**Kick-off: pneumatic rehabilitation glove, right hand, size L**

Our customer rents therapy equipment to people at home after a stroke. They need a five-channel air-driven glove that opens and closes a weak hand, a tabletop pump unit, and a mirror glove with which the healthy hand gives the command. They buy 20,000 sets a year by yearly tender, so the factory cost must start at $75 a set and fall from there. They also pay for repairs: a leaking air line must be replaceable without scrapping the glove.

**The hand.** Fingers are 20 mm thick. Joint spacing is 43 mm, then 33 mm (28 mm on the little finger). Joint axes lie about 5 mm under the skin of the back.

**Motion**
- Total curl: at least 180° for a finger and 90° for the thumb.
- Each digit closes against 0.1 kg at its tip.
- Driven alone, finger joints move at 40°/s and thumb joints at 30°/s. The whole hand closes within 5 s.
- Life: 100,000 closings.

**Safety**
- Air at the hand never exceeds 1.1 bar above atmosphere.
- Loss of power, or unplugging the air line, frees the hand.
- The supply plugs into a US two-blade outlet, meets IEC 60601-1 and delivers 12 V. The set draws at most 18 W.

**Size and mass**
- Set: under 1 kg. On the hand: under 150 g, without the hose.
- Unit without its plugs: within 150 x 175 x 85 mm.
- At least 1 m of hose, so that the unit can stay on the table.

**Use.** Rooms reach 35 °C. The controls are wiped down between patients. Users push the air connection home with up to 60 N, often with one hand, and must not be able to fit it the wrong way round.

**Our shop.** We mould and sew small appliances. Our mould tools take no more than two side slides. The sewing room has flat-bed and button machines, and cannot weld cloth.

**Design reasoning**

**What the weak hand asks for**

I aim for 70°, 80° and 50° at a finger's three joints, 200° in all, and 50° and 60° at the thumb. An actuator on the back of the finger must grow as the finger curls. With its axis 18 mm above the joints, a full curl takes 18 x 3.49 rad = 63 mm.

The hardest load is at the ring finger's knuckle. The 0.1 kg sits in the middle of the fingertip, 107 mm away: 0.98 N x 107 mm = 105 N mm.

**Bellows that push against the cloth**

Each digit gets a line of bellows on its back. Pressure lengthens the line and curls the finger; vacuum shortens it and opens the hand. The thrust returns as tension in the cloth, so its lever is only 10.7 + 1 = 11.7 mm. The knuckle therefore needs at least 9 N.

Folds of 17.5 mm on 9.5 mm roots have a mean diameter of 13.5 mm. At 110 kPa that gives 0.11 x 143 mm² = 15.7 N before the folds take their share. I estimate 14.8 N at rest and about 10 N over the knuckle's stroke. Folds of 14 mm would start at 11.9 N. After losing the same 5 N or so to stretching, they would miss the 9 N.

One continuous bellows per finger would save joints, but a pressed column lifts off a bent finger. I cut the line into 23 mm steps with a holder at each. One bellows serves every position: seven each on index, middle and ring, six on the thumb and five on the little finger. That makes 32 a set from one mould, which helps the cost.

A bellows can bend a 50° joint, growing about 15 mm. At 80° it would grow by more than 20 mm, near the 24 mm or so that I expect its folds to give, and have little push left. At a knuckle's 70° it would grow about 20 mm and push with well under the 9 N needed. So at the fingers' knuckles and middle joints a holder sits right on the joint and two bellows share the bend. The thumb's end joint is laid out the same way.

The bellows are soft PVC, injection-blown. The core rod sizes the necks to 8.3 mm inside, and they are stretched and bonded over ABS nipples that taper from 8.2 to 8.5 mm.

**Fixing hard parts to soft cloth**

The sewing room can sew buttons, so the holders' seats are made like buttons. Small ABS shoes with upright thread holes are tacked onto the panels before the glove is sewn up, and each holder clips over its shoe with two legs. The 27 holders stay removable.

The two end caps of a line take the whole thrust, 7.7 mm above their seats: 14.8 x 7.7 = 114 N mm. Hooks that catch by 0.35 mm are no match for that, so I add ABS solvent cement. The caps sit on long shoes, whose 14 mm wide heels carry two more rows of stitches. The price is that a repairer cuts the stitches of two long shoes to change a line.

**Cloth that bends and cloth that holds shape**

Hand back and sleeves are 2 mm neoprene foam, die-cut; the sleeves are rolled and sewn. Cuff halves, tips and thumb gusset are fabric stretched over lasts, because they curve two ways. The gusset's 21 mm seam carries the thumb's thrust at 14.8 / (21 x 2) = 0.35 MPa. Two straps run from the palm half of the cuff through the webs and hook down on the back.

**One pump, and valves off the hand**

Five pumps would need no finger valves. But small ones would give a digit driven alone only a fifth of the air, and full-sized ones, at 0.7 A and 130 g each, draw 42 W and take the set well over 1 kg. One 6 L/min pump with five finger valves and two reversing valves does the job. On the glove, the 85 g valve bank would bring an estimated 100 g to 185 g, over the limit, so it goes in the unit. A five-bore hose, 1.2 m long, joins the two.

At rest a finger valve vents its digit, so a power cut frees the hand. Relief valves open at +110 and -65 kPa. Vacuum pulls with 0.065 x 143 = about 9 N on the full 18 mm arm, 0.16 N m.

If all seven coils pulled in at once, the supply would carry 8.4 W for the pump, 8.4 W for the coils and 1.2 W for the electronics: 18.0 W. Pulled in by two groups, they keep it to 14.4 W. After that, coils are held at half duty to limit heat. Air enters through the floor and leaves by the side, and a thermistor stops pump and valves at 60 °C.

**One air plug for one good hand**

Five separate hoses could be crossed, so one ABS plug carries five 3.8 mm spigots. Each enters a soft O-ring squeezed by 0.3 mm. Air pushes the plug out with 5 x 0.11 x 11.3 mm² = 6.2 N, and two latches hold it. They are 7 and 9 mm high, so it fits one way only. One latch also presses a detector switch. In the mould, one slide forms the spigots whole, so no parting line crosses a seal.

**A case within two slides**

Both shells are ABS with 2.4 mm walls. The upper shell needs one slide, for the vents. Its connector window has sides that lean 3°, so the mould halves shut on each other there without a second slide. A separate connector panel drops into slotted ribs in both shells.

The pump lies in sponge-rubber sleeves, in two cradles under one clamp, between padded stops. Touch springs reach up to an unbroken polycarbonate top panel, which wipes clean and covers the shell's drilled sprue hole. The rocker switch isn't sealed, so a soft PVC cap is pulled over its rim before it is snapped in, and bonded to the connector panel all round.

**Leads that tell themselves apart**

Two ways mean a switched load, three a sensing switch, four the board link, five the supply and six the valve bank. The pump's lead is two-way as well, but at about 40 mm it can't reach the control board. The two reversing valves can still be swapped, and so can the two sensing switches. Neither does electrical harm, and the final test on a dummy hand finds it.

**Building and mending it**

1. Tack on the shoes, then sew the glove.
2. Bond each line, leak-test it, cement the cap seats and clip it on.
3. Load the base from above: switch, connector panel, valves, pump, power board, tubes.
4. Plug in the upper shell beside the base on 150 mm leads, turn it over and drive four screws from below.
5. Sew the mirror glove round its flat palm switch.

**Check against the brief**

- Curl: met in the layout, 200° and 110°. With air, on a hand: to be tested.
- Fit: met in the layout. The sleeves are 24 - 2 x 2 = 20 mm inside, and the finger joints lie within 1 mm of the given spacing.
- 0.1 kg at the tip: missed at its very end, and in its middle as well once the relief valve is set a few kPa lower; else to be tested. By calculation the ring knuckle has 10 x 11.7 x cos 13° = 114 N mm against 105, but the glove's own weight on the finger, an estimated 13 g, takes most of the difference. With the load at the very end of the nose, 9 mm further out, it falls short. Each kPa off the relief setting costs another 0.143 x 11.7 x cos 13° = 1.6 N mm. The bellows need wider folds, sized for this at the lower relief setting; they take more air, higher seats and lines set further apart on the back of the hand, where the ring finger's folds clear the caps beside them by under 1 mm.
- 40 and 30°/s, one digit alone: to be tested. With all five together the joints move more slowly.
- Whole hand in 5 s: to be tested. About 0.2 L of air should take 3 to 4 s.
- 100,000 closings: to be tested. This is the largest risk, since the crests may blow thinner than their 0.45 mm.
- 1.1 bar: to be tested. The relief valve opens at that pressure, but may need a little more to pass the pump's full flow. So it must be set lower, by as much as a full-flow test shows, at the cost of thrust.
- Hand freed: met. The valves vent without power, and unplugging opens all five lines. There is no separate emergency button.
- Supply: outlet, IEC 60601-1 and 12 V met, by a bought adapter with US blades. 18 W: met, by a staged start. Switched straight on, the pump alone would take 1.5 A x 12 V = 18 W for a moment, and the electronics 1.2 W more. So the control board starts it from half duty, with both its ports open to the room, and holds its current under 1 A: 12 + 1.2 = 13.2 W. Then it pulls in the valves in two groups, since all seven at once would bring it back to 18.0 W. Four take 8.4 + 1.2 + 4 x 1.2 = 14.4 W; the other three follow when those are held at 0.3 W each, again at 14.4 W. This delays the closing a little.
- Set mass: an estimated 900 g, to be weighed. On the hand: about 100 g, to be weighed.
- Unit: met, 130 x 154 x 76 mm.
- Hose: met, 1.2 m.
- 35 °C rooms: to be tested. At the 60 °C cut-out the regulator reaches an estimated 113 °C of its 125.
- Wiping: met for the touch keys, as the top panel has no openings, and for the rocker switch on the connector panel, as its cap is bonded down all round. The panel's rim stands only 1.5 mm from the switch above and below, and its fillet takes 0.9 mm of that, so the cap's wall is 0.5 mm. The cap makes the switch stiffer to press; by how much is to be tested.
- 60 N push: strength to be tested. One-handed: missed, as even the whole set weighs only 0.9 x 9.8 = 9 N and the unit slides away. It needs suction feet, to be sized for push and tilt, and then a smooth table. Wrong way round: met, the latches key the plug.
- Line repair: met, at the cost of sewing on two new long shoes by hand, one of them on a closed fingertip.
- Two slides: met. The upper shell takes one, and the air plug, the connector panel and the inlet cap take two each; no moulding takes more. Sewing: no cloth is welded, but the round seams at the fingertips, only 20 mm inside, are to be tested on the flat-bed machines.
- $75, falling yearly, at 20,000 sets a year: not costed. Parts, moulds and sewing time have to be worked out before release. The single pump, the one bellows for all digits and the clipped holders serve it.

**Too little thrust, and a unit that slides**

The model below has neither the lower relief setting nor the wider folds nor the suction feet yet. These three, and the missing costing, hold up its release.

design.py (build123d, millimetres) builds the pieces and their assembly, and ends with product, the parts list, where each made piece names the folder of its shop programs. Its other words: bodies: what moves as one, the first standing still; joins: how the copies of a body hold; joints: a tree, each at 0 in the pose drawn; springs: their two ends; cables: drawn only; order: each copy with the way it comes from, and how far; show: about six seconds of the product at work; stands: false if it is held, hung or bolted down; limbs: a latch, tab or flap that bends as part of its piece; yearly: how many are made in a year; spec: the ratings, loads, sizes and flows of such a product; drives: what moves each axis; tools: tool points with their payload. Part 1 of 3:

FILE: design.py
"""Five-channel pneumatic rehabilitation glove, right hand, with its pump unit and mirror glove."""

import math
from itertools import accumulate
from types import SimpleNamespace

from build123d import *


# ---- Where the parts of the set stand. The wearer's hands carry both gloves.
GLOVE = Pos(-241, -34, 163) * Rot(20, 0, 0)  # x across the hand, y from its back to the palm, z from the cuff up; the forearm leans forward
UNIT = Rot(0, 0, -40)  # its -x side faces the wearer
MIRROR = Pos(49, 169, 36.3) * Rot(0, 0, 14) * Rot(84, 0, 122)  # z from wrist to knuckles, -y its back
ADAPTER = Pos(-8, 152, 0) * Rot(0, 0, 78)

# ---- Bellows lines. Each is bonded from short blown bellows and the holders between them, tested, and clipped onto shoes that are sewn to the glove.
# Its two caps take the whole thrust: their soles and legs are bonded to the long shoes with ABS solvent cement, and the hooks hold them while it sets
PITCH = 23  # from holder to holder
FOLDS, FOLD_PITCH, FOLD_D = 4, 4, 17.5
NECK_D, CREST_R, ROOT_R = 9.5, 1.3, 0.5  # the folds' roots are as wide as the necks
NECK_WALL, CREST_WALL = 0.6, 0.45  # necks and roots are moulded to size on a core rod, and the folds are blown from beads between them
NECK_END = 0.6  # a neck stops on the web in its holder's middle
PRESSURE, VACUUM = 110, 65  # kPa, at which the relief valves open
# At 110 kPa one bellows pushes, beyond what its own folds take, with 14.8 N at rest, 11.8 N at 9 mm, 10.3 N at 11.6 mm, 9 N at 13.3 mm and 7.4 N at 15 mm.
# No joint asks more growth of it than that, and its folds hold 24 mm.
THRUST, WORKING_THRUST = 14.8, 10  # N
HOLDER_L, HOLDER_D = 7, 15.4
SADDLE_D, SADDLE_W = 16.8, 12.5  # raised band over the top of a holder
NIPPLE_D, NIPPLE_TIP, NIPPLE_BORE, NECK_ROOM = 8.5, 8.2, 6, 12.2  # a neck is stretched over a tapered nipple, in a groove
SOLE, SOLE_W, SLIT_Y = 7.7, 11, 4.9  # a collar's flat underside, and where its two legs come free of it
FOOT_W, LEG_T, LEG_L, LEG_HOOK, LEDGE, SHOE_PLAY = 15, 1.1, 4.6, 0.45, 9.7, 0.1  # the legs hook under a shoe's ledges by 0.35, at 2.5% strain
FOOT_DROP, SHOE_FLOOR, SHOE_WELL, THREAD_HOLE, THREAD_PITCH = 11, 1.4, (9, 4.2), 1.6, 6  # a shoe is sewn on like a button, through upright holes
HEEL, HEEL_W, HEEL_T, HEEL_HOLES, THREAD_SINK = 15, 14, 2, (6.5, 13), 0.6  # the long shoe under each cap keeps it square against the thrust
HEEL_FILLET, THREAD_SLOT = 1, 2  # a long shoe's thread lies in narrow slots, which leaves a broad seat for the cap's cement
CAP_D, CAP_END = 17, 2
INLET_DOME, INLET_WALL = 5.5, 1.8
LIFT = 10.7  # bellows axis over the cloth: the stitches sink a shoe in by 0.3
DRAFT, PIN_DRAFT, LEAD_IN = 1, 0.6, 0.3
SHUT_OFF = 3  # the lean of an edge along which two mould halves shut on each other

# ---- Hoses and barbs
HOSE_D, HOSE_BORE = 5, 3
BARB_D, BARB_RIDGE, BARB_TIP, BARB_BORE, BARB_L = 3.5, 4, 3.5, 1.5, 6  # the ridge has a square back
BARB_LEAD = 0.3  # the chamfer that enters the hose's bore
HOSE_BEND, SOCKET_BEND = 15, 13  # radius of a tube's bends, and of those behind the air socket
FEED_BEND = 20  # of the feed tubes on the cuff
CONNECTOR_D, CONNECTOR_T = 6, 1.5  # flange of a straight connector
LANE = 5.1  # from bore to bore in the ribbon

NEOPRENE, WEBBING, TAPE, PATCH = 2, 1.5, 1, 0.5
SLEEVE_D, SEAM_GAP = 24, 1  # the seam's gap in degrees
SEAM, THUMB_SEAM, STUB_SEAM = 200, 0, 90  # where the seams lie, in degrees from +x
TONGUE_L, FIRST_L, MIDDLE_L, END_L = 26, 18, 24, 23
TONGUE_START, TONGUE_ARC = 215, 110  # from knuckle to web a sleeve covers only the back of its digit
# A tip tapers from the palm side, and its back runs on straight under all three stitch rows of the cap's shoe, which the wearer's nail backs.
# Its round nose: how far out its middle lies, its radius, and how far its back falls from the sleeve's
FINGER_NOSE, THUMB_NOSE = (16, 5, 0.1), (17, 4.5, 1.9)
SLEEVE_START = 16.5  # a sleeve begins this far below the first holder on it
ARM = 18  # from the bellows axis down to the wearer's joints

# Each digit: its inlet cap; (splay, lean) of every bellows, to the right and toward the palm; how far the holders are rolled round
# to the right, the last figure for all the rest; how many panels its sleeve has; the way it curls;
# and its joints as (name, bellows over it, panel that bends, place along that panel, range).
# One bellows bends a joint of 50 degrees. A joint that goes further has no such place: the pattern sets the holder behind that bellows right on it,
# so that the holder rides on the joint at half its angle, and two bellows, eight folds, share the bend.
FINGER_JOINTS = [("knuckle", 3, 0, None, 70), ("middle joint", 5, 2, None, 80), ("end joint", 6, 3, 4, 50)]
SLEEVE_L = {"Knuckle tongue": TONGUE_L, "First sleeve": FIRST_L, "Middle sleeve": MIDDLE_L, "End sleeve": END_L}
DIGITS = {
    # The thumb stands out from the palm and curls across it, so that its tip meets the index finger's at half curl
    "thumb": dict(inlet=(-30.5, -3.5, 43), groups=[(-13, 23), (-13, 32), (-8, 41), (-4, 43), (-4, 43), (3, 43)], rolls=[-32, -65, -76, -66, -62],
                  panels=3, tip="Thumb tip", curls=-45, joints=[("knuckle", 3, 0, 5, 50), ("end joint", 5, 2, None, 60)]),
    "index": dict(inlet=(2.5, -LIFT, 66), groups=[(-2, 0), (-1, 0), (5, 7), *[(10, 14)] * 3, (10, 15)], rolls=[0, 0, 0, 3],
                  panels=4, tip="Fingertip", curls=-3, joints=FINGER_JOINTS),
    "middle": dict(inlet=(27, -LIFT, 67), groups=[(1, 0), (3, 0), (9, 7), *[(15, 14)] * 3, (15, 15)], rolls=[0, 0, 0, -9],
                   panels=4, tip="Fingertip", curls=-6, joints=FINGER_JOINTS),
    "ring": dict(inlet=(43, -LIFT, 51), groups=[(7, 0), (8, 0), (16, 4), *[(24, 8)] * 3, (24, 9)], rolls=[0, 0, 0, -3],
                 panels=4, tip="Fingertip", curls=-16, joints=FINGER_JOINTS),
    "little": dict(inlet=(62, -LIFT, 60), groups=[(18, 0), (17, 6), (26, 10), (31, 10), (32, 11)], rolls=[0, 0, -10, -18],
                   panels=3, tip="Fingertip", curls=-18, joints=[("knuckle", 2, 0, None, 70), ("middle joint", 4, 2, None, 80), ("end joint", 5, 2, MIDDLE_L, 50)]),
}

# Back of the hand, (x, z): along the cuff, up the little finger's side, and back over knuckles and webs
CUFF_H, CUFF_MID = 77, 20  # the cuff's height; its halves meet this far from the back of the hand, and are sewn on the little finger's side
BACK_X = -10.5  # its edge on the thumb's side
HAND_BACK = [(BACK_X, CUFF_H), (78, CUFF_H), (78, 83), (59, 93), (70, 114), (65, 116), (56, 99), (41, 105), (50, 133), (44, 135), (39, 115), (24, 119), (16, 119),
             (13, 115), (-8, 118), (BACK_X, 113)]
# The thumb's gusset is seamed to the whole root of its sleeve, flattens, and is box-stitched under the cuff, in line with the bellows.
# Its inner face as rows in the sleeve's axes, (z, x and y of the crown, radius); the first and last only lead the ends
GUSSET_W, GUSSET_L = 18, 22
GUSSET = [(6, 0, -10, 10), (0, 0, -10, 10), (-6, 6, -9, 16), (-12, 9, -8, 22), (-18, 8, -6.5, 26), (-24, 1, -3.5, 26)]
# Cuff and mirror glove as rows (z, x0, x1, depth, radius at x0, radius at x1); the first and last only lead the ends
CUFF_BACK = [(-13, -30, 26, 20, 19, 19), (0, -34, 30, 20, 19, 19), (13, -36, 36, 20, 19, 19), (26, -36, 45, 20, 19, 17), (39, -31, 58, 20, 19, 15),
             (52, -28, 72, 20, 19, 13), (65, -27.5, 81, 20, 18, 12), (78, -30.5, 83, 20, 18, 12), (91, -35, 83, 20, 18, 12)]
PALM_DEPTH, PALM_R, PALM_H = 22, 20, 44  # the palm stays open above the cuff
CUFF_PALM = [(z, x0, x1, PALM_DEPTH, PALM_R, PALM_R) for z, x0, x1, *_ in CUFF_BACK]
TAB_Z, TAB_W, TAB_X, TAB_L, TAB_R, TAB_ROOT = 18, 16, -15.6, 33, 5, 8  # wrist tab
# A strap is sewn to the palm half of the cuff, crosses the palm, comes through a web and is drawn down and hooked on the back: a loop round the hand.
# Its edges in x, and its height, at the round end, over the web and where it reaches the cuff
THUMB_STRAP = dict(end=(-19, -4.5, 44), web=(-24, -10.5, 113), root=(12, 29, 46), sewn=CUFF_MID + PALM_DEPTH - NEOPRENE - WEBBING)
FINGER_STRAP = dict(end=(10, 19, 41), web=(12.5, 21, 120), root=(12, 20, 46), sewn=CUFF_MID + PALM_DEPTH)
WEB_R, STRAP_LAP = 13, 18  # of its bends round the web and onto the cuff, and the length that is box-stitched
STRAP_PAD_W = 20  # a pad covers the thumb strap round the web
HOOK_TAPES = {"Wide hook tape": (13, 22), "Narrow hook tape": (8, 22)}
STRAP_HOOK_Z, PATCH_R = 55, 2

# Feed tubes end at connectors below the cuff: (x, splay) of each, from the thumb's on
CONNECTORS, CONNECTOR_Y, CONNECTOR_Z = [(-13, -24), (2.5, 0), (13, 14), (21, 22), (28.5, 28)], -7, -2
# The ribbon's way along the forearm and over the table: (middle, across), the thumb's lane first.
# The hose is 1.2 m long and hangs in a loop behind the table's edge; that loop is drawn short and lying on the table
RIBBON = [((-233, -30, 128), (5, 2, 1)), ((-229, -21, 111), (3, 3, 2)), ((-224, -7, 94), (1, 4, 3)), ((-222, 11, 77), (-1, 3, 3)), ((-226, 33, 59), (-3, 2, 3)),
          ((-236, 57, 39), (-5, 1, 2)), ((-245, 83, 20), (-1, 0, 0)), ((-249, 110, 7), (-1, 0, 0)), ((-243, 136, 4), (-12, 5, 0)), ((-219, 158, 4), (-2, 5, 0)),
          ((-186, 163, 4), (0, 1, 0)), ((-152, 153, 4), (2, 5, 0)), ((-126, 133, 4), (2, 3, 0)), ((-105, 107, 10), (3, 3, 0)), ((-88, 82, 23), (3, 3, 0))]

# ---- Mirror glove
MIRROR_L, KNIT = 96, 1.5
MIRROR_BACK = [(-16, -29, 29, 34, 27, 27), (0, -30, 30, 34, 28, 28), (16, -32, 32, 35, 30, 30), (32, -39, 39, 37, 34, 34), (48, -46, 46, 39, 37, 37),
               (64, -50, 50, 40, 38, 38), (80, -51, 51, 40, 38, 38), (96, -49, 49, 36, 34, 34), (112, -42, 42, 28, 26, 26)]
STUB_D, STUB_L = 22, 18
STUBS = [(-33, -13), (-11.5, -22), (11.5, -22), (33, -13)]  # on the gusset at the knuckles
THUMB_HOLE = (27, 52)  # in the palm: (x, z)
POCKET, POCKET_AT = (44, 28), (-6, 76)
PALM_SWITCH, SWITCH_TAIL, SWITCH_BOOT = (34, 18, 0.8), (6, 46), (7, 10, 3)  # its film tail runs to the wrist, where a boot is moulded over the lead's joint
TAIL_COVER = (14, 45)  # the pocket runs on over the tail
MIRROR_LEAD, KEEPER, KEEPER_GRIP, KEEPER_FLARE, KEEPER_Z = 2.5, (18, 10), 2.2, 1.5, 12  # a loop at the wrist takes the lead's pull

# ---- Pump unit
HALF_X, HALF_Y, BOW, CORNER_CUT, CORNER_R = 65, 77, 3, 17, 8
BOTTOM, PARTING, TOP = 1.5, 21, 76
WALL, SHELL_DRAFT, BASE_DRAFT, TOP_R, BOTTOM_R = 2.4, 1.2, 5, 2.5, 2.5
LIP_IN, LIP_H, LIP_PLAY = 1.3, 3, 0.25
PANEL_T, PANEL_IN, PANEL_PLAY = 1.5, 4, 0.4
DECK, FLOOR = TOP - PANEL_T - WALL, BOTTOM + WALL  # the shell's ceiling, the base's floor
VENTS, VENT_PITCH, VENT_H, VENT_Z = [18, 27, 32, 34, 34, 34, 32, 27, 18], 3, 1.4, 38
FLOOR_VENT, FLOOR_VENTS, FLOOR_VENT_PITCH, FLOOR_VENT_X = (21, 2), 8, 5, -37  # air comes in under the valves and leaves by the side
NOTCH = (8, 2)  # in the upper shell's rim, for prying the shells apart
SPRUE_AT, SPRUE_HOLE = (6, 0), 5  # the upper shell is fed through its deck, and the sprue is drilled out; the top panel covers the hole
FOOT_D, FOOT_H, FOOT_AT = 12, 2, (42, 42)
BOSS_D, PILOT, CLEARANCE_HOLE, RIB = 5.8, 2.3, 3.3, 1.4  # for tapping screws 2.9
PILOT_SINK = 0.7  # a pilot hole runs on into the wall, so that no screw bottoms
SCREW = (2.9, 9.5, 5.5, 2.4)  # thread, length, head and its height
TOWER_AT, TOWER_TOP, TOWER_BORE, TOWER_WALL = (46, 57), 58, 6.4, 1.6

# Connector panel in the -x wall
WINDOW_W, WINDOW_TOP, WINDOW_PLAY = 104.4, 48, 0.3  # its width at the parting line; it narrows upward
RIM_WALL, RIM_IN, RIM_FILLET, SOCKET_FILLET = 1.5, 0.6, 0.9, 0.8
PLATE_X, PLATE_T, PLATE_W, PLATE_Z = -59, 1.8, 108, (16, 51)
STOP_Y, STOP_TOP, SLOT_PLAY = 52.5, 44, 0.2  # two ribs of the base stand behind its ends
GUIDE_Y, GUIDE_X = 12, (-62.6, -50)  # slotted ribs in both shells hold its edges against the air plug's push and pull
PORT_Z, PORT_PITCH, PORT_BORE, PORT_DEPTH, PORT_WALL = 34, 7.5, 4.1, 9, 1.3
SPIGOT_D, SPIGOT_L, SPIGOT_BORE, SPIGOT_LEAD = 3.8, 8.5, 1.4, (0.4, 1.3)  # plain spigots with tapered tips
ORING, SEAT_D, SEAT_L = (3.5, 1.5), 6.2, 2  # O-rings 3.5 x 1.5 of soft silicone, 50 Shore A, lie in the socket in PTFE grease, squeezed 0.3; the five slide at 15 N
COVER_W, COVER_T, COVER_PLAY = 7.4, 3, 0.2  # the cover that keeps them there
GATE_POCKET = (4, 0.6, 1.5)  # in the panel, for the stub of the cover's gate: length, room and depth; a second one lets the cover go in either way round
SEAL_AT = COVER_T + SEAT_L / 2
GRIP_L, GRIP_H, GRIP_RIBS, GRIP_RIB = 12, 10, 4, 1.5
LATCH_Y, LATCH_T, LATCH_H = 23.8, 2.6, (7, 9)  # the two heights key the plug
LATCH_ROOT, LATCH_TIP, CHEEK_T, LATCH_GAP = -20, 5.5, 3.2, 1.5  # a latch springs from a cheek beside the hoses
LATCH_HOOK, LATCH_PLAY, LATCH_ROOM, LATCH_BEND = 1, 0.25, 1.6, 3.5  # a hook catches by 0.75, and can be pressed in by 1.35
PAD_L, PAD_H, LUG_L, LUG_H = 6, 1, 2, 0.5  # under each finger pad a lug stops on the grip's second rib
SWITCH_AT, DC_AT, MIRROR_JACK_AT = (-40.6, 34.5), (43, 28.5), (43, 40)  # (y, z); a finger fits between latch and plugs
ROCKER, ROCKER_CUT, ROCKER_DEPTH, ROCKER_TILT = (21, 15, 2), (19.2, 13), 12.5, 10  # snap-in rocker switch 21 x 15
ROCKER_TABS, ROCKER_TAB, ROCKER_WEDGE = (0, 7), (0.8, 4.8, 7.5), 0.75
ROCKER_CAP = (0.5, 5.8, 1.8)  # its soft cap: wall, height, and how far the sides lean in; the skirt just clears the fillet of the panel's rim
DC_THREAD, DC_BARREL, DC_DEPTH, DC_NUT = 8, 5.5, 13, (11, 2)  # DC jack 5.5 x 2.1
JACK_THREAD, JACK_PIN, JACK_NECK, JACK_BODY, JACK_NUT = 6, 3.5, 4.5, (9, 10.5, 10), (8, 1.8)  # 3.5 mm mono jack
DC_FLANGE, DC_PIN, DC_REACH, JACK_REACH = (10, 2), 2, 9.5, 14
DC_GRIP, JACK_GRIP = (10, 22), (8, 18)
CONTACT_GRIP = 0.02  # a jack's contact spring bears on its plug; drawn as a close bore
DC_WASHER, JACK_WASHER, WASHER_T = (8.2, 12), (6.2, 9), 0.5  # toothed lock washers, drawn without their teeth
TAG, TAG_PITCH, PANEL_HOLE_PLAY = (1.2, 0.4, 3), 4, 0.2  # solder tags of jacks, pump and valves
MICRO, MICRO_PITCH, MICRO_Y = (12.8, 6.5, 5.8), 6.5, -27.5  # subminiature detector switch with a hinge lever and long overtravel
MICRO_HOLE, MICRO_FOOT, MICRO_TAGS = 2, 1.5, 5.08
LEVER, LEVER_HINGE, LEVER_PIN = (0.3, 12, 3), (-5.5, -5.5), 0.6
LEVER_ANGLE = 4  # as the air plug's latch holds it: 2.3 mm past its trip at 16 degrees, against 0.6 of play and 0.4 of scatter, and 0.7 short of its stop
LEVER_ARM = LATCH_T / 2 - LATCH_Y - MICRO_Y - LEVER_HINGE[1]  # from its hinge to the latch
MICRO_AT = (PLATE_X + LATCH_TIP + LEVER_ARM * math.tan(math.radians(LEVER_ANGLE)) + LEVER[0] / 2 - LEVER_HINGE[0], MICRO_Y)  # its holes' middle
SMALL_SCREW, PILLAR_D, PILLAR_PILOT, BUTTRESS = (1.7, 10, 3.2, 1.4), 3.6, (1.35, 5.5), 7

# Pump and valves
PUMP_X, PUMP_Z, PUMP_Y = 29, 27, -12  # axis, and the face between motor and head
MOTOR_D, MOTOR_L, HEAD_D, HEAD_L, PUMP_PORTS, MOTOR_TAGS = 28, 38, 38, 34, 14, 18
SLEEVE_BORE, SLEEVE_WALL, PUMP_SLEEVE_L, SQUEEZE = 37, 4, 28, 0.3  # sponge rubber, stretched over the head and squeezed by 30%
PUMP_SEAT = HEAD_D / 2 + SLEEVE_WALL * (1 - SQUEEZE)
CLAMP_Y, CLAMP_W, CLAMP_T, CLAMP_EAR, CRADLE_Y = 5, 12, 2, 27.5, (-4, 2, 8, 14)
MOTOR_BORE, MOTOR_SLEEVE_L, MOTOR_SLEEVE_Y, MOTOR_SQUEEZE, MOTOR_RIBS = 27, 14, -34, 0.2, (-37.5, -30.5)  # a second sleeve and cradle carry the motor
MOTOR_SEAT = MOTOR_D / 2 + SLEEVE_WALL * (1 - MOTOR_SQUEEZE)
STOP_PAD, STOP_GAP, STOP_X, STOP_WEB = (8, 10, 3), 2.4, PUMP_X - 10, 7  # a padded post at each end of the pump
STOP_FACES = [(PUMP_Y - MOTOR_L - STOP_GAP, -1), (PUMP_Y + HEAD_L + STOP_GAP, 1)]  # y, and the way that its back lies
STOP_HEIGHT = PUMP_Z + 3
MOUNT_Z = 13  # top of the bosses and ribs under valves and power board
VALVE, VALVE_HEAD, VALVE_FOOT, VALVE_EAR = (13, 15, 15), 10, 1, 11  # coil, and the head on it
# At rest a reversing valve joins its pump port to room air, and a finger valve its digit; energised, each joins the main line instead
VALVES_AT, VALVE_TAGS = [(-24, 44), (-24, 60)], 10  # on the pump's inlet, to open the hand; on its outlet, to close it
BANK_TERMINAL = (16, 5, 8)
BANK_X, BANK_PITCH, BANK_COIL_W, BANK_INLET_Y, BANK_EAR_Y = -10, 12, 11, -18, 18
RELIEF_X, RELIEF_D, RELIEF_L, RELIEF_CAP = 0, 9, 9, (8, 12)
ELBOW_H, ELBOW_TURN = 3.5, 30  # the main line leaves each valve and enters the bank by an elbow on its head, and runs level
Y_AT, Y_LEGS, Y_BODY = (BANK_X, 5, MOUNT_Z + VALVE_FOOT + VALVE[2] + VALVE_HEAD + ELBOW_H), 8, 8

# Boards
BOARD_T, MOUNT_HOLE = 1.6, 3.2
CONTROL_Z, CONTROL_X, CONTROL_Y, CONTROL_CUT = 62, (-44, 31), (-60, 62), 9
CONTROL_HOLES = [(-25, -52), (22, -50), (-30, 6), (24, 0), (-24, 52)]
KEY_X, KEY_Y, KEY_PITCH = -36, -50, 14
KEYS = [*[(KEY_X, KEY_Y + k * KEY_PITCH) for k in range(4)], (-19, KEY_Y + 1.5 * KEY_PITCH)]
FINGER_KEYS = [(-6, 8), (18, 19), (23, 32), (19, 45), (7, 54)]
SPRING_D, SPRING_WIRE, SPRING_FREE, KEY_HOLE = 9, 0.5, 14, 10.5
SPRING_TAIL, TAIL_HOLE = (SPRING_D - SPRING_WIRE) / 2, 0.7  # its end is bent down and soldered into this hole
TAIL_L = 3
DISPLAY_AT, DISPLAY_WINDOW = (10, -28), (13, 40)  # four digits show mode, level and time through the dark panel
SPRING_FITTED = TOP - PANEL_T - CONTROL_Z - BOARD_T
POWER_X, POWER_Y = (-36, 12), (-70, -40)
POWER_HOLES = [(-32, -53), (8, -53), (-12, -66)]
XH_PITCH, XH_SOCKET, XH_PLUG, XH_END = 2.5, (5.8, 7), (4.1, 9.8), 2.45  # JST XH: (depth, height) of socket and plug
XH_FLOOR, XH_PIN, XH_HOLE, XH_TAIL = 2, 0.8, 1, 3.4
WIRE_D, WIRE_PITCH = 1.2, 1.6  # 24 AWG
# Sockets: (ways, x, y); the power board's stand up, the control board's hang down.
# Each kind of circuit has its own number of ways: two for a switched load, three for a sensing switch (the first is empty), four for the link,
# five for the DC jack and the rocker switch together (the middle one is empty), six for the valve bank
POWER_SOCKETS = {"supply": (5, -25, -45), "link": (4, -7, -45), "pump": (2, 6, -45)}
CONTROL_SOCKETS = {"link": (4, -7, -45), "bank": (6, -7, -34), "plug switch": (3, -23, -14), "inlet valve": (2, -36, 24), "outlet valve": (2, -34, 44),
                   "mirror": (3, -37, 34)}
ADAPTER_CASE, BLADE, BLADE_PITCH = (72, 44, 28), (16, 1.5, 6.3), 12.7  # NEMA 1-15 blades

UP, DOWN = (Align.CENTER, Align.CENTER, Align.MIN), (Align.CENTER, Align.CENTER, Align.MAX)
FLIP = Rot(180, 0, 0)


# ---------------------------------------------------------------- The layout of the digits


def way(splay, lean):
    splay, lean = math.radians(splay), math.radians(lean)
    return Vector(math.sin(splay) * math.cos(lean), math.sin(lean), math.cos(splay) * math.cos(lean))


def frame(origin, along, roll):
    """z runs along the digit, y from the bellows down to the digit."""
    down = Vector(-math.sin(math.radians(roll)), math.cos(math.radians(roll)), 0)
    return Plane(origin, x_dir=down.cross(along), z_dir=along)


def lay_out(name, inlet, groups, rolls, panels, tip, curls, joints):
    """Where a digit's bellows, collars (inlet cap, holders, tip cap), sleeves and joints lie on the glove.
    On the hand the bellows bend a little; they are drawn straight, and turn at their necks"""
    spots, bellows = [Vector(inlet)], []
    for splay, lean in groups:
        bellows.append(frame(spots[-1], way(splay, lean), 0))
        spots.append(spots[-1] + bellows[-1].z_dir * PITCH)
    axes = [(a.z_dir + b.z_dir).normalized() for a, b in zip([bellows[0], *bellows], [*bellows, bellows[-1]])]
    collars = [frame(spot, axis, rolls[min(k, len(rolls) - 1)]) for k, (spot, axis) in enumerate(zip(spots, axes))]
    straight = joints[0][1] + 1  # the digit runs with its second group past the knuckle
    line = frame(spots[straight], bellows[straight].z_dir, rolls[-1]).offset(-PITCH)
    cloth = [Plane(line.from_local_coords((0, LIFT + SLEEVE_D / 2, -SLEEVE_START)), line.x_dir, line.z_dir)]
    sleeves = list(SLEEVE_L)[:panels]
    for sleeve in sleeves:
        cloth.append(cloth[-1].offset(SLEEVE_L[sleeve]))
    pivots = [collars[group - 1].from_local_coords((0, ARM, 0)) if place is None else cloth[panel].from_local_coords((0, ARM - LIFT - SLEEVE_D / 2, place))
              for _, group, panel, place, _ in joints]
    if name == "thumb":  # its panels are a finger's, turned so that the seam faces the index finger
        cloth[1:-1] = [Plane(plane.location * Rot(0, 0, THUMB_SEAM - SEAM)) for plane in cloth[1:-1]]
    return SimpleNamespace(name=name, bellows=bellows, collars=collars, cloth=cloth, cloth_names=[*sleeves, tip], joints=joints, pivots=pivots,
                           axis=-frame(line.origin, line.z_dir, curls).x_dir, skew=math.radians(rolls[-1] - curls))


HAND = [lay_out(name, **sizes) for name, sizes in DIGITS.items()]


# ---------------------------------------------------------------- Bellows lines


def bellows_form(hollow=False, past=0):
    """One bellows as a solid, or the room in it; its necks may run on past their ends."""
    root_r, crest_r, neck = ROOT_R + hollow * NECK_WALL, CREST_R - hollow * CREST_WALL, NECK_D / 2 - hollow * NECK_WALL
    across, along = (FOLD_D - NECK_D) / 2 - CREST_R - ROOT_R, FOLD_PITCH / 2
    turn = 90 - math.degrees(math.atan2(along, across) - math.asin((crest_r + root_r) / math.hypot(across, along)))  # from neck to flank
    ends, lands = (NECK_END - past, PITCH - NECK_END + past), (PITCH / 2 - FOLDS * along, PITCH / 2 + FOLDS * along)
    with BuildPart() as form:
        with BuildSketch(Plane.XZ):
            with BuildLine():
                for k in range(FOLDS):
                    z = lands[0] + along + k * FOLD_PITCH
                    below = CenterArc((NECK_D / 2 + ROOT_R, z - along), root_r, 180, -turn)
                    crest = CenterArc((FOLD_D / 2 - CREST_R, z), crest_r, -turn, 2 * turn)
                    above = CenterArc((NECK_D / 2 + ROOT_R, z + along), root_r, 180 + turn, -turn)
                    Line(below @ 1, crest @ 0)
                    Line(crest @ 1, above @ 0)
                Polyline((neck, lands[1]), (neck, ends[1]), (0, ends[1]), (0, ends[0]), (neck, ends[0]), (neck, lands[0]))
            make_face()
        revolve(axis=Axis.Z)
    return form.part


def make_bellows():
    with BuildPart() as bellows:
        add(bellows_form())
        add(bellows_form(hollow=True, past=1), mode=Mode.SUBTRACT)
    return bellows.part


def collar_outline(d):
    """A collar on its flat sole."""
    with BuildSketch() as outline:
        Circle(d / 2)
        with Locations((0, SLIT_Y)):
            Rectangle(2 * d, d, align=(Align.CENTER, Align.MIN), mode=Mode.SUBTRACT)
        Rectangle(SOLE_W, SOLE, align=(Align.CENTER, Align.MIN))
        fillet(outline.vertices().group_by(Axis.Y)[-1], 1.5)
    return outline.sketch


def legs():
    """They spring over a shoe's waist, and clock the collar in the bonding jig."""
    inner, outer, root, hook, end = FOOT_W / 2 - LEG_T, FOOT_W / 2, SLIT_Y + SHOE_PLAY, LEDGE + SHOE_PLAY, LIFT - SHOE_PLAY
    with BuildPart() as pair:
        with BuildSketch():
            Polygon((SOLE_W / 2 - 1, 0), (outer, 0), (outer, end), (inner + SHOE_PLAY, end), (inner - LEG_HOOK, hook + LEAD_IN), (inner - LEG_HOOK, hook), (inner, hook),
                    (inner, root), (SOLE_W / 2 - 1, root), align=None)
            fillet(vertices().sort_by_distance((inner, root, 0))[0], 0.5)
            mirror(about=Plane.YZ)
        extrude(amount=LEG_L / 2, both=True)
    return pair.part


def neck_seat(floor):
    """The bore of a nipple and the groove round it, from that floor up to a collar's face. A neck is bonded on the nipple, down to a shoulder."""
    rim, slope = HOLDER_L / 2, math.tan(math.radians(PIN_DRAFT))
    shoulder = [(NECK_D / 2 + LEAD_IN, NECK_END), (NECK_D / 2 + LEAD_IN + (NECK_END - floor) * slope, floor)] if floor < NECK_END else []
    with BuildPart() as seat:
        with BuildSketch(Plane.XZ):
            Polygon((NIPPLE_TIP / 2 - LEAD_IN, rim), (NIPPLE_TIP / 2, rim - 2 * LEAD_IN), (NIPPLE_D / 2, NECK_END), *shoulder, (NECK_ROOM / 2 - (rim - floor) * slope, floor),
                    (NECK_ROOM / 2, rim - LEAD_IN), (NECK_ROOM / 2 + LEAD_IN, rim), align=None)
            Polygon((0, min(floor, 0)), (NIPPLE_BORE / 2, min(floor, 0)), (NIPPLE_BORE / 2 + (rim - min(floor, 0)) * slope, rim), (0, rim), align=None)
        revolve(axis=Axis.Z)
    return seat.part


def make_holder():
    with BuildPart() as holder:
        with BuildSketch():
            Circle(SADDLE_D / 2)
            Rectangle(SADDLE_W, SADDLE_D, align=(Align.CENTER, Align.MAX), mode=Mode.INTERSECT)
            add(collar_outline(HOLDER_D))
        extrude(amount=HOLDER_L / 2, both=True, taper=DRAFT)
        add(legs())
        with Locations(Location(), FLIP):
            add(neck_seat(NECK_END), mode=Mode.SUBTRACT)
    return holder.part


def make_tip_cap():
    with BuildPart() as cap:
        extrude(collar_outline(CAP_D), amount=HOLDER_L / 2, both=True, taper=DRAFT)
        add(legs())
        with Locations(FLIP):
            add(neck_seat(CAP_END - HOLDER_L / 2), mode=Mode.SUBTRACT)
    return cap.part


def barb_profile(root, way=1):
    """(radius, length) of a hose barb from its root to its tip."""
    steps = [(BARB_D / 2, 0), (BARB_D / 2, BARB_L / 2), (BARB_RIDGE / 2, BARB_L / 2), (BARB_TIP / 2, BARB_L - BARB_LEAD), (BARB_TIP / 2 - BARB_LEAD, BARB_L)]
    return [(radius, root + way * length) for radius, length in steps]


def barb():
    """A barb that stands on z = 0, not yet bored."""
    with BuildPart() as stem:
        with BuildSketch(Plane.XZ):
            Polygon((0, 0), *barb_profile(0), (0, BARB_L), align=None)
        revolve(axis=Axis.Z)
    return stem.part


def make_inlet_cap():
    back, floor, tip = -LEG_L / 2, INLET_WALL - INLET_DOME, -INLET_DOME - BARB_L
    with BuildPart() as cap:
        extrude(collar_outline(SADDLE_D), amount=HOLDER_L / 2, taper=DRAFT)
        extrude(collar_outline(SADDLE_D), amount=LEG_L / 2, dir=(0, 0, -1))
        with BuildSketch():  # the sole runs on under the dome, over the shoe's whole seat
            add(collar_outline(SADDLE_D))
            with Locations((0, SLIT_Y)):
                Rectangle(SOLE_W, SOLE, align=(Align.CENTER, Align.MIN), mode=Mode.INTERSECT)
        extrude(amount=HOLDER_L / 2, dir=(0, 0, -1))
        with BuildSketch(Plane.XZ):
            with BuildLine():
                Polyline((HOSE_D / 2, -INLET_DOME), (0, -INLET_DOME), (0, back), (HOLDER_D / 2 - 0.5, back))
                RadiusArc((HOLDER_D / 2 - 0.5, back), (HOSE_D / 2, -INLET_DOME), INLET_DOME + 1)
            make_face()
        revolve(axis=Axis.Z)
        with Locations(Location((0, 0, -INLET_DOME), (180, 0, 0))):
            add(barb())
        add(legs())
        add(neck_seat(back + 0.5), mode=Mode.SUBTRACT)
        with BuildSketch(Plane.XZ):
            Polygon((0, tip), (BARB_BORE / 2, tip), (BARB_BORE / 2 + (floor - tip) * math.tan(math.radians(PIN_DRAFT)), floor), (NIPPLE_BORE / 2 - LEAD_IN, floor),
                    (NIPPLE_BORE / 2, back + 0.5), (0, back + 0.5), align=None)
        revolve(axis=Axis.Z, mode=Mode.SUBTRACT)
    return cap.part


def shoe_outline(waist):
    """Seen from above: a collar's legs go down its waist, between four lugs."""
    with BuildSketch() as outline:
        RectangleRounded(FOOT_W, HOLDER_L, 0.5)
        with GridLocations(waist + FOOT_W, 0, 2, 1):
            Rectangle(FOOT_W, LEG_L + 2 * SHOE_PLAY, mode=Mode.SUBTRACT)
    return outline.sketch


def make_shoe(heel=0):
    """It lies under a collar, in the collar's own axes."""
    waist, stitches = FOOT_W - 2 * (LEG_T + SHOE_PLAY), [-along for along in HEEL_HOLES if heel]
    with BuildPart() as shoe:
        with BuildSketch(Plane.XZ.offset(-LEDGE)):
            add(shoe_outline(waist))
        extrude(amount=LEDGE - SOLE)
        top = shoe.faces().sort_by(Axis.Y)[0]
        chamfer(top.edges().filter_by(Axis.Z).sort_by(SortBy.LENGTH)[-2:], LEAD_IN)
        with BuildSketch(Plane.XZ.offset(-LEDGE)):
            add(shoe_outline(waist - 2 * (LEG_HOOK + SHOE_PLAY)))
        extrude(amount=LEDGE - FOOT_DROP)
        if heel:
            with BuildSketch(Plane.XZ.offset(-FOOT_DROP)):
                with Locations((0, -HOLDER_L / 2)):
                    Rectangle(HEEL_W, heel - HOLDER_L / 2, align=(Align.CENTER, Align.MAX))
                fillet(vertices().group_by(Axis.Y)[0], 3)
            extrude(amount=HEEL_T)
            with BuildSketch(Plane.YZ):  # its root is rounded
                with Locations((FOOT_DROP - HEEL_T - HEEL_FILLET, -HOLDER_L / 2 - HEEL_FILLET)):
                    Rectangle(HEEL_FILLET, HEEL_FILLET, align=Align.MIN)
                    Circle(HEEL_FILLET, mode=Mode.SUBTRACT)
            extrude(amount=HEEL_W / 2, both=True)
            with BuildSketch(Plane.XZ.offset(HEEL_T - FOOT_DROP)):  # the thread lies sunk, clear of the folds
                with Locations(*[(0, z) for z in stitches]):
                    SlotCenterToCenter(THREAD_PITCH, THREAD_SLOT)
            extrude(amount=-THREAD_SINK, mode=Mode.SUBTRACT)
        with BuildSketch(Plane.XZ.offset(SHOE_FLOOR - FOOT_DROP)):
            if heel:
                SlotCenterToCenter(THREAD_PITCH, THREAD_SLOT)
            else:
                RectangleRounded(*SHOE_WELL, 1.5)
        extrude(amount=FOOT_DROP - SOLE, taper=-DRAFT, mode=Mode.SUBTRACT)
        with BuildSketch(Plane.XZ.offset(-FOOT_DROP)):
            with Locations(*[(0, z) for z in (0, *stitches)]), GridLocations(THREAD_PITCH, 0, 2, 1):
                Circle(THREAD_HOLE / 2)
        extrude(amount=HEEL_T, mode=Mode.SUBTRACT)
    return shoe.part


def make_long_shoe():
    return make_shoe(HEEL)


# ---------------------------------------------------------------- The glove's cloth


def rolled(d, wall, length, start=SEAM + SEAM_GAP / 2, arc=360 - SEAM_GAP):
    """A panel rolled about z, from the angle start; one that goes all round is sewn edge to edge."""
    with BuildPart() as sleeve:
        with BuildSketch(Plane.XZ.rotated((0, 0, start))):
            with Locations(((d - wall) / 2, length / 2)):
                Rectangle(wall, length)
        revolve(axis=Axis.Z, revolution_arc=arc)
    return sleeve.part


def make_knuckle_tongue():
    return rolled(SLEEVE_D, NEOPRENE, TONGUE_L, TONGUE_START, TONGUE_ARC)


def make_first_sleeve():
    return rolled(SLEEVE_D, NEOPRENE, FIRST_L)


def make_middle_sleeve():
    return rolled(SLEEVE_D, NEOPRENE, MIDDLE_L)


def make_end_sleeve():
    return rolled(SLEEVE_D, NEOPRENE, END_L)


def tip_form(nose, wall=0):
    """The end of a digit, less a wall: a cone that leans toward the back, between a ball as wide as the sleeve and the nose."""
    reach, nose_r, fall = nose
    centre = Vector(0, nose_r + fall - SLEEVE_D / 2, reach)
    slope = math.degrees(math.asin((SLEEVE_D / 2 - nose_r) / centre.length))
    with BuildPart() as form:
        with BuildSketch(Plane((0, 0, 0), x_dir=centre, z_dir=(1, 0, 0))):
            with BuildLine():
                end = CenterArc((centre.length, 0), nose_r - wall, 0, 90 - slope)
                ball = CenterArc((0, 0), SLEEVE_D / 2 - wall, 90 - slope, 90 + slope)
                Line(end @ 1, ball @ 0)
                Line(ball @ 1, end @ 0)
            make_face()
        revolve(axis=Axis((0, 0, 0), centre))
        split(bisect_by=Plane.XY)
    return form.part


def make_fingertip(nose=FINGER_NOSE):
    with BuildPart() as tip:
        add(tip_form(nose))
        add(tip_form(nose, NEOPRENE), mode=Mode.SUBTRACT)
    return tip.part


def make_thumb_tip():
    return make_fingertip(THUMB_NOSE)


def make_hand_back():
    with BuildPart() as back:
        with BuildSketch(Plane.XZ):
            Polygon(*HAND_BACK, align=None)
        extrude(amount=NEOPRENE, dir=(0, 1, 0))
    return back.part


def gusset_last(wall=0):
    """The root of the thumb, grown by a wall."""
    with BuildPart() as form:
        for z, x, y, radius in GUSSET:
            with BuildSketch(Plane.XY.offset(z)):
                with Locations((x, y + radius)):
                    Circle(radius + wall)
        loft()
    return form.part


def make_thumb_gusset():
    with BuildPart() as gusset:
        add(gusset_last(NEOPRENE))
        add(gusset_last(), mode=Mode.SUBTRACT)
        with Locations((0, NEOPRENE, 0)):
            Box(GUSSET_W, SLEEVE_D, GUSSET_L, align=(Align.CENTER, Align.MAX, Align.MAX), mode=Mode.INTERSECT)
    return gusset.part


def last(rows, wall=0, past=2):
    """Half of a hand or wrist, less a wall: its seam lies on y = 0, its back toward -y, and it runs past the seam."""
    with BuildPart() as form:
        for k, (z, x0, x1, depth, r0, r1) in enumerate(rows):
            below, above = rows[max(k - 1, 0)], rows[min(k + 1, len(rows) - 1)]
            left, right, back = (wall * math.hypot(1, (above[i] - below[i]) / (above[0] - below[0])) for i in (1, 2, 3))
            x0, x1, y, r0, r1 = x0 + left, x1 - right, back - depth, r0 - wall, r1 - wall
            with BuildSketch(Plane.XY.offset(z)):
                with BuildLine():
                    Polyline((x1, y + r1), (x1, past), (x0, past), (x0, y + r0))
                    CenterArc((x0 + r0, y + r0), r0, 180, 90)
                    Line((x0 + r0, y), (x1 - r1, y))
                    CenterArc((x1 - r1, y + r1), r1, 270, 90)
                make_face()
        loft()
    return form.part


def stretched(rows, wall, length, side=1):
    """Cloth stretched over a last and cut square at both ends and along the seam."""
    with BuildPart() as shell:
        add(last(rows))
        add(last(rows, wall, past=4), mode=Mode.SUBTRACT)
        Box(400, 100, length, align=(Align.CENTER, Align.MAX, Align.MIN), mode=Mode.INTERSECT)
        if side < 0:
            mirror(about=Plane.XZ, mode=Mode.REPLACE)
    return shell.part


def make_cuff_back():
    return stretched(CUFF_BACK, NEOPRENE, CUFF_H)


def make_cuff_palm():
    return stretched(CUFF_PALM, NEOPRENE, PALM_H, side=-1)


def make_wrist_tab():
    """The wrist band opens on the thumb's side. This tab is sewn to its back half, drawn across the opening and hooked down on the other."""
    radius = PALM_R + TAPE
    with BuildPart() as tab:
        with BuildSketch():
            Circle(radius + WEBBING)
            Circle(radius, mode=Mode.SUBTRACT)
            Rectangle(2 * radius, 2 * radius, align=(Align.MAX, Align.MIN), mode=Mode.INTERSECT)
            with Locations((-radius, 0)):
                Rectangle(WEBBING, TAB_ROOT, align=Align.MAX)
        extrude(amount=TAB_W / 2, both=True)
        with BuildSketch(Plane.XZ.offset(-radius)):
            Rectangle(TAB_L, TAB_W, align=(Align.MIN, Align.CENTER))
            fillet(vertices().group_by(Axis.X)[-1], TAB_R)
        extrude(amount=-WEBBING)
    return tab.part


def strap_way(web, root, sewn):
    """The lean and the length of a strap's run over the palm, between its bends round the web and onto the cuff."""
    across, down = sewn + TAPE - 2 * WEB_R, web[2] - root[2]
    return math.degrees(math.atan2(across, down)), math.hypot(across, down)


def strap(end, web, root, sewn):
    lean, length = strap_way(web, root, sewn)
    over, onto = Vector(0, WEB_R - TAPE, web[2]), Vector(0, sewn - WEB_R, root[2])  # the middles of its bends
    outward = Vector(0, math.cos(math.radians(lean)), math.sin(math.radians(lean)))
    with BuildPart() as band:
        with BuildSketch(Plane.XZ.offset(TAPE)):  # on the back of the hand
            with BuildLine():
                Polyline((end[1], end[2]), (web[1], web[2]), (web[0], web[2]), (end[0], end[2]))
                CenterArc(((end[0] + end[1]) / 2, end[2]), (end[1] - end[0]) / 2, 180, 180)
            make_face()
        extrude(amount=WEBBING, dir=(0, -1, 0))
        with BuildSketch(Plane.XY.offset(web[2])):  # round the web
            with Locations((web[0], -TAPE)):
                Rectangle(web[1] - web[0], WEBBING, align=(Align.MIN, Align.MAX))
        revolve(axis=Axis(over, (-1, 0, 0)), revolution_arc=180 - lean)
        with BuildSketch(Plane(over + outward * WEB_R, x_dir=(1, 0, 0), z_dir=outward)):  # over the palm
            Polygon((web[0], 0), (web[1], 0), (root[1], length), (root[0], length), align=None)
        extrude(amount=WEBBING)
        with BuildSketch(Plane.XY.offset(root[2])):  # onto the cuff
            with Locations((root[0], sewn)):
                Rectangle(root[1] - root[0], WEBBING, align=Align.MIN)
        revolve(axis=Axis(onto, (1, 0, 0)), revolution_arc=lean)
        with Locations((root[0], sewn, root[2])):
            Box(root[1] - root[0], WEBBING, STRAP_LAP, align=(Align.MIN, Align.MIN, Align.MAX))
    return band.part


def make_thumb_strap():
    return strap(**THUMB_STRAP)


def make_finger_strap():
    return strap(**FINGER_STRAP)


def make_strap_pad():
    (_, edge, height), outside = THUMB_STRAP["web"], -TAPE - WEBBING
    lean, _ = strap_way(THUMB_STRAP["web"], THUMB_STRAP["root"], THUMB_STRAP["sewn"])
    with BuildPart() as pad:
        with BuildSketch(Plane.XY.offset(height)):
            with Locations((edge, outside)):
                Rectangle(STRAP_PAD_W, NEOPRENE, align=Align.MAX)
        revolve(axis=Axis((0, WEB_R - TAPE, height), (-1, 0, 0)), revolution_arc=180 - lean)
    return pad.part


def patch(size, thickness):
    with BuildPart() as piece:
        with BuildSketch():
            RectangleRounded(*size, PATCH_R)
        extrude(amount=thickness)
    return piece.part


def make_wide_hook_tape():
    return patch(HOOK_TAPES["Wide hook tape"], TAPE)


def make_narrow_hook_tape():
    return patch(HOOK_TAPES["Narrow hook tape"], TAPE)


def make_strap_patch():
    """Takes the box stitch that holds the thumb strap's hook tape."""
    return patch(HOOK_TAPES["Wide hook tape"], PATCH)


# ---------------------------------------------------------------- Mirror glove


def make_mirror_back():
    return stretched(MIRROR_BACK, KNIT, MIRROR_L)


def mirror_palm_outline():
    with BuildSketch() as outline:
        with BuildLine():
            edge = Spline(*[(x1, z) for z, _, x1, *_ in MIRROR_BACK[1:-1]])
            other = mirror(edge, Plane.YZ)
            Line(edge @ 0, other @ 0)
            Line(edge @ 1, other @ 1)
        make_face()
    return outline.sketch


def make_mirror_palm():
    with BuildPart() as palm:
        with BuildSketch():
            add(mirror_palm_outline())
            with Locations(THUMB_HOLE):
                Circle(STUB_D / 2 - KNIT, mode=Mode.SUBTRACT)
        extrude(amount=KNIT, dir=(0, 0, 1))
    return palm.part


def gusset_outline():
    _, x0, x1, depth, radius, _ = MIRROR_BACK[-2]
    with BuildSketch() as outline:
        with Locations((0, KNIT)):
            Rectangle(x1 - x0, depth + KNIT, align=(Align.CENTER, Align.MAX))
        fillet(outline.vertices().group_by(Axis.Y)[0], radius)
    return outline.sketch


def make_mirror_gusset():
    with BuildPart() as gusset:
        with BuildSketch():
            add(gusset_outline())
            with Locations(*STUBS):
                Circle(STUB_D / 2 - KNIT, mode=Mode.SUBTRACT)
        extrude(amount=KNIT)
    return gusset.part


def make_finger_stub():
    return rolled(STUB_D, KNIT, STUB_L, STUB_SEAM + SEAM_GAP / 2)


def pocket_outline():
    with BuildSketch() as outline:
        Rectangle(*POCKET)
        Rectangle(*TAIL_COVER, align=(Align.CENTER, Align.MAX))
        fillet(outline.vertices(), PATCH_R)
    return outline.sketch


def make_switch_pocket():
    """Sewn inside the palm, over the flat switch and its tail."""
    with BuildPart() as pocket:
        extrude(pocket_outline(), amount=TAPE)
    return pocket.part


def keeper_ridge(wall, width, length):
    """The lead's tunnel along y, grown by a wall, on a bed of that width under z = 0."""
    with BuildPart() as ridge:
        with BuildSketch(Plane.XZ):
            crown, flare, slope = KEEPER_GRIP / 2, KEEPER_FLARE, math.radians(60)
            foot = (crown + flare) * math.sin(slope) + (KEEPER_GRIP - (crown + flare) * (1 - math.cos(slope))) / math.tan(slope)
            with BuildLine():
                top = CenterArc((0, crown), crown + wall, 90, -math.degrees(slope))
                side = CenterArc((foot, flare), flare - wall, 270, -math.degrees(slope))
                Line(top @ 1, side @ 1)
                Polyline(side @ 0, (width / 2, wall), (width / 2, -TAPE), (0, -TAPE), top @ 0)
            make_face()
            mirror(about=Plane.YZ)
        extrude(amount=length / 2, both=True)
    return ridge.part


def make_lead_keeper():
    """Sewn down tight on both sides of the mirror lead."""
    with BuildPart() as keeper:
        add(keeper_ridge(TAPE, *KEEPER))
        add(keeper_ridge(0, *KEEPER), mode=Mode.SUBTRACT)
    return keeper.part


def make_palm_switch():
    with BuildPart() as switch:
        with BuildSketch():
            RectangleRounded(*PALM_SWITCH[:2], 4)
            Rectangle(*SWITCH_TAIL, align=(Align.CENTER, Align.MAX))
        extrude(amount=PALM_SWITCH[2])
        with Locations((0, -SWITCH_TAIL[1], 0)):
            Box(*SWITCH_BOOT, align=(Align.CENTER, Align.MAX, Align.MIN))
    return switch.part


# ---------------------------------------------------------------- Shells of the pump unit


def four(at):
    return [(sx * at[0], sy * at[1]) for sx in (-1, 1) for sy in (-1, 1)]


def plan(inset=0):
    """The unit's outline at the parting line: bowed sides and cut corners."""
    x, y = HALF_X - BOW, HALF_Y - BOW
    with BuildSketch() as outline:
        with BuildLine():
            for side in (1, -1):
                ThreePointArc((side * x, -side * (y - CORNER_CUT)), (side * HALF_X, 0), (side * x, side * (y - CORNER_CUT)))
                Line((side * x, side * (y - CORNER_CUT)), (side * (x - CORNER_CUT), side * y))
                ThreePointArc((side * (x - CORNER_CUT), side * y), (0, side * HALF_Y), (-side * (x - CORNER_CUT), side * y))
                Line((-side * (x - CORNER_CUT), side * y), (-side * x, side * (y - CORNER_CUT)))
        make_face()
        fillet(outline.vertices(), CORNER_R)
        if inset:
            offset(amount=-inset)
    return outline.sketch


def drafted(inset, start, end, draft):
    """The outline, inset, drawn from one height to another and narrowing on the way."""
    with BuildPart() as body:
        with BuildSketch(Plane.XY.offset(start)):
            add(plan(inset))
        if end > start:
            extrude(amount=end - start, taper=draft)
        else:
            extrude(amount=start - end, taper=draft)
            mirror(about=Plane.XY.offset(start), mode=Mode.REPLACE)
    return body.part


def boss(height):
    """A screw boss on z = 0."""
    with BuildPart() as post:
        with Locations((0, 0, height)):
            Cone(BOSS_D / 2 + height * math.tan(math.radians(PIN_DRAFT)), BOSS_D / 2, height + 0.5, align=DOWN)
    return post.part


def pilot(height):
    with BuildPart() as hole:
        with BuildSketch(Plane.XZ):
            taper, mouth = (height + PILOT_SINK) * math.tan(math.radians(PIN_DRAFT)), PILOT / 2 + 0.03
            Polygon((0, height), (mouth + LEAD_IN, height), (mouth, height - LEAD_IN), (mouth - taper, -PILOT_SINK), (0, -PILOT_SINK), align=None)
        revolve(axis=Axis.Z)
    return hole.part

def guide(height, slot):
    """A rib on z = 0 with a slot, that deep, for the connector panel's edge. The slot has its play at the floor, and widens from there."""
    lean = 3 * DRAFT
    with BuildPart() as holder:
        with BuildSketch(Plane.XY.offset(height)):
            with Locations((sum(GUIDE_X) / 2, 0)):
                Rectangle(GUIDE_X[1] - GUIDE_X[0], RIB - 0.3)
        extrude(amount=-height - 0.5, taper=-DRAFT / 2)
        with BuildSketch(Plane.XZ):
            with Locations((PLATE_X + PLATE_T / 2, height - slot)):
                Trapezoid(PLATE_T + 2 * (SLOT_PLAY + slot * math.tan(math.radians(lean))), slot, 90 + lean, align=(Align.CENTER, Align.MIN))
        extrude(amount=RIB, both=True, mode=Mode.SUBTRACT)
    return holder.part


def vent_slots():
    with BuildPart() as slots:
        with BuildSketch(Plane.YZ.offset(HALF_X - 2.5 * WALL)):
            for k, width in enumerate(VENTS):
                with Locations((0, VENT_Z + (k - (len(VENTS) - 1) / 2) * VENT_PITCH)):
                    SlotOverall(width, VENT_H)
        extrude(amount=4 * WALL)
    return slots.part


def window(depth):
    """For the connector panel."""
    with BuildPart() as opening:
        with BuildSketch(Plane.YZ.offset(PLATE_X)):
            with Locations((0, PARTING)):
                Trapezoid(WINDOW_W + 2 * WINDOW_PLAY, WINDOW_TOP - PARTING + SLOT_PLAY, 90 - SHUT_OFF, align=(Align.CENTER, Align.MIN))
        extrude(amount=-depth)
    return opening.part


def notch():
    with BuildPart() as gap:
        with Locations((0, -HALF_Y, PARTING)):
            Box(NOTCH[0], 2 * WALL, NOTCH[1], align=UP)
    return gap.part


def make_upper_shell(drilled=True):
    with BuildPart() as shell:
        add(drafted(0, PARTING, TOP, SHELL_DRAFT))
        fillet(shell.faces().sort_by(Axis.Z)[-1].edges(), TOP_R)
        with BuildPart(mode=Mode.SUBTRACT) as room:
            add(drafted(WALL, PARTING, DECK, SHELL_DRAFT))
            fillet(room.faces().sort_by(Axis.Z)[-1].edges(), WALL / 2)
        add(drafted(LIP_IN - LIP_PLAY, PARTING, PARTING + LIP_H + LIP_PLAY, SHELL_DRAFT), mode=Mode.SUBTRACT)
        add(drafted(PANEL_IN, TOP, TOP - PANEL_T, DRAFT), mode=Mode.SUBTRACT)
        add(window(4 * WALL), mode=Mode.SUBTRACT)
        add(vent_slots(), mode=Mode.SUBTRACT)
        add(notch(), mode=Mode.SUBTRACT)
        with Locations(*[(x, y, TOP) for x, y in KEYS + FINGER_KEYS]):  # the touch springs reach the panel, and the lamps shine through
            Hole(KEY_HOLE / 2, TOP - DECK)
        with BuildSketch(Plane.XY.offset(DECK)):
            with Locations(DISPLAY_AT):
                RectangleRounded(*DISPLAY_WINDOW, 1)
        extrude(amount=WALL, mode=Mode.SUBTRACT)
        if drilled:
            with Locations((*SPRUE_AT, TOP)):
                Hole(SPRUE_HOLE / 2, TOP - DECK)
        for spots, end in ((four(TOWER_AT), TOWER_TOP), (CONTROL_HOLES, CONTROL_Z + BOARD_T)):
            with Locations(*[Location((x, y, DECK), (180, 0, 0)) for x, y in spots]):
                add(boss(DECK - end))
                add(pilot(DECK - end), mode=Mode.SUBTRACT)
        with Locations(*[Location((0, side * GUIDE_Y, DECK), (180, 0, 0)) for side in (-1, 1)]):
            add(guide(DECK - WINDOW_TOP - 2 * SLOT_PLAY, PLATE_Z[1] - WINDOW_TOP))
    return shell.part


def make_top_panel():
    with BuildPart() as panel:
        extrude(plan(PANEL_IN + PANEL_PLAY), amount=PANEL_T)
    return panel.part


def rib(x, y, size, top):
    """A drafted rib that stands on the base's floor; size is that of its top."""
    height = top - FLOOR + 0.5
    with BuildPart() as wall:
        with BuildSketch(Plane.XY.offset(FLOOR - 0.5)):
            with Locations((x, y)):
                Rectangle(*(side + 2 * height * math.tan(math.radians(DRAFT / 2)) for side in size))
        extrude(amount=height, taper=DRAFT / 2)
    return wall.part


def tower(wall):
    """The screws that close the unit go up these from below."""
    with BuildPart() as cone:
        radius = TOWER_BORE / 2 + wall
        with Locations((0, 0, BOTTOM + wall / 2)):
            Cone(radius + (TOWER_TOP - BOTTOM) * math.tan(math.radians(DRAFT)), radius, TOWER_TOP - TOWER_WALL - BOTTOM + wall / 2, align=UP)
    return cone.part


CLAMP_SCREWS = [(PUMP_X + side * CLAMP_EAR, CLAMP_Y) for side in (-1, 1)]
VALVE_SCREWS = [(x - VALVE_EAR, y) for x, y in VALVES_AT]
BANK_SCREWS = [(BANK_X - VALVE_EAR, side * BANK_EAR_Y) for side in (-1, 1)]
MICRO_SCREWS = [(MICRO_AT[0], MICRO_AT[1] + side * MICRO_PITCH / 2) for side in (-1, 1)]
MICRO_Z = PORT_Z - MICRO[2] / 2


def make_base():
    with BuildPart() as base:
        add(drafted(0, PARTING, BOTTOM, BASE_DRAFT))
        fillet(base.faces().sort_by(Axis.Z)[0].edges(), BOTTOM_R)
        add(drafted(LIP_IN, PARTING, PARTING + LIP_H, SHELL_DRAFT))
        with BuildPart(mode=Mode.SUBTRACT) as room:
            add(drafted(WALL, PARTING, FLOOR, BASE_DRAFT))
            fillet(room.faces().sort_by(Axis.Z)[0].edges(), WALL / 2)
        add(drafted(WALL, PARTING, PARTING + LIP_H, 0), mode=Mode.SUBTRACT)
        with Locations((PLATE_X, 0, PARTING)):  # the connector panel's rim takes the lip's place
            Box(4 * WALL, WINDOW_W + 2 * SLOT_PLAY, LIP_H, align=(Align.MAX, Align.CENTER, Align.MIN), mode=Mode.SUBTRACT)
        stop = PLATE_X + PLATE_T + 2 * SLOT_PLAY
        for side in (-1, 1):
            add(rib((stop - TOWER_AT[0]) / 2, side * STOP_Y, (-stop - TOWER_AT[0], RIB), STOP_TOP))
            with Locations((0, side * GUIDE_Y, FLOOR)):
                add(guide(PARTING - 2 * SLOT_PLAY - FLOOR, PARTING - PLATE_Z[0]))
        with Locations(*four(TOWER_AT)):
            add(tower(TOWER_WALL))
            add(tower(0), mode=Mode.SUBTRACT)
        with Locations(*[(x, y, TOWER_TOP) for x, y in four(TOWER_AT)]):
            Hole(CLEARANCE_HOLE / 2, 2 * TOWER_WALL)
        with Locations(*[(x, y, BOTTOM) for x, y in four(FOOT_AT)]):
            Cylinder(FOOT_D / 2 + 0.3, FOOT_H - BOTTOM, align=UP, mode=Mode.SUBTRACT)
        with BuildPart():  # the pump's cradle
            for y in CRADLE_Y:
                add(rib(PUMP_X, y, (2 * PUMP_SEAT, RIB), PUMP_Z - PUMP_SEAT / 2))
            with Locations(Location((PUMP_X, CLAMP_Y, PUMP_Z), (90, 0, 0))):
                Cylinder(PUMP_SEAT, HEAD_L, mode=Mode.SUBTRACT)
        with BuildPart():  # the motor's cradle
            for y in MOTOR_RIBS:
                add(rib(PUMP_X, y, (2 * MOTOR_SEAT - 2, RIB), PUMP_Z - MOTOR_SEAT / 2))
            with Locations(Location((PUMP_X, MOTOR_SLEEVE_Y, PUMP_Z), (90, 0, 0))):
                Cylinder(MOTOR_SEAT, MOTOR_L, mode=Mode.SUBTRACT)
        for y, back in STOP_FACES:
            add(rib(STOP_X, y + back * RIB / 2, (STOP_PAD[0], RIB), STOP_HEIGHT))
            add(rib(STOP_X, y + back * (RIB + STOP_WEB) / 2, (RIB, STOP_WEB), PUMP_Z))
        with BuildSketch(Plane.XY.offset(BOTTOM)):
            with Locations((FLOOR_VENT_X, 0)), GridLocations(0, FLOOR_VENT_PITCH, 1, FLOOR_VENTS):
                SlotOverall(*FLOOR_VENT)
        extrude(amount=WALL, mode=Mode.SUBTRACT)
        with Locations(*[(x, y, FLOOR) for x, y in CLAMP_SCREWS + VALVE_SCREWS + BANK_SCREWS + POWER_HOLES]):
            add(boss(MOUNT_Z - FLOOR))
            add(pilot(MOUNT_Z - FLOOR), mode=Mode.SUBTRACT)
        add(rib(BANK_X + VALVE[0] / 4, 0, (RIB, 5 * BANK_PITCH), MOUNT_Z))
        for x, y in VALVES_AT:
            add(rib(x + VALVE[0] / 4, y, (RIB, VALVE[1] - 2), MOUNT_Z))
        add(rib(*MICRO_AT, (RIB, MICRO_PITCH), MICRO_Z - 1))
        for x, y in MICRO_SCREWS:
            add(rib(x + BUTTRESS / 2, y, (BUTTRESS, RIB), MICRO_Z - PILLAR_PILOT[1] - 1))
        with Locations(*[(x, y, MICRO_Z) for x, y in MICRO_SCREWS]):  # two pillars carry the microswitch
            height = MICRO_Z - FLOOR + 0.5
            Cone(PILLAR_D / 2 + height * math.tan(math.radians(PIN_DRAFT)), PILLAR_D / 2, height, align=DOWN)
            Cone(PILLAR_PILOT[0] / 2 - 0.04, PILLAR_PILOT[0] / 2 + 0.02, PILLAR_PILOT[1], align=DOWN, mode=Mode.SUBTRACT)
    return base.part


# ---------------------------------------------------------------- Connector panel and air plug

TO_WEARER, TO_PUMP = Rot(0, -90, 0), Rot(0, 90, 0)  # these turn z to the unit's -x and +x
PORT_YS = [(k - 2) * PORT_PITCH for k in range(5)]
SOCKET_END = PLATE_X + PORT_DEPTH + PORT_WALL
SOCKET_BARBS = [Pos(SOCKET_END, y, PORT_Z) * TO_PUMP for y in PORT_YS]
LATCHES = list(zip((-1, 1), LATCH_H))
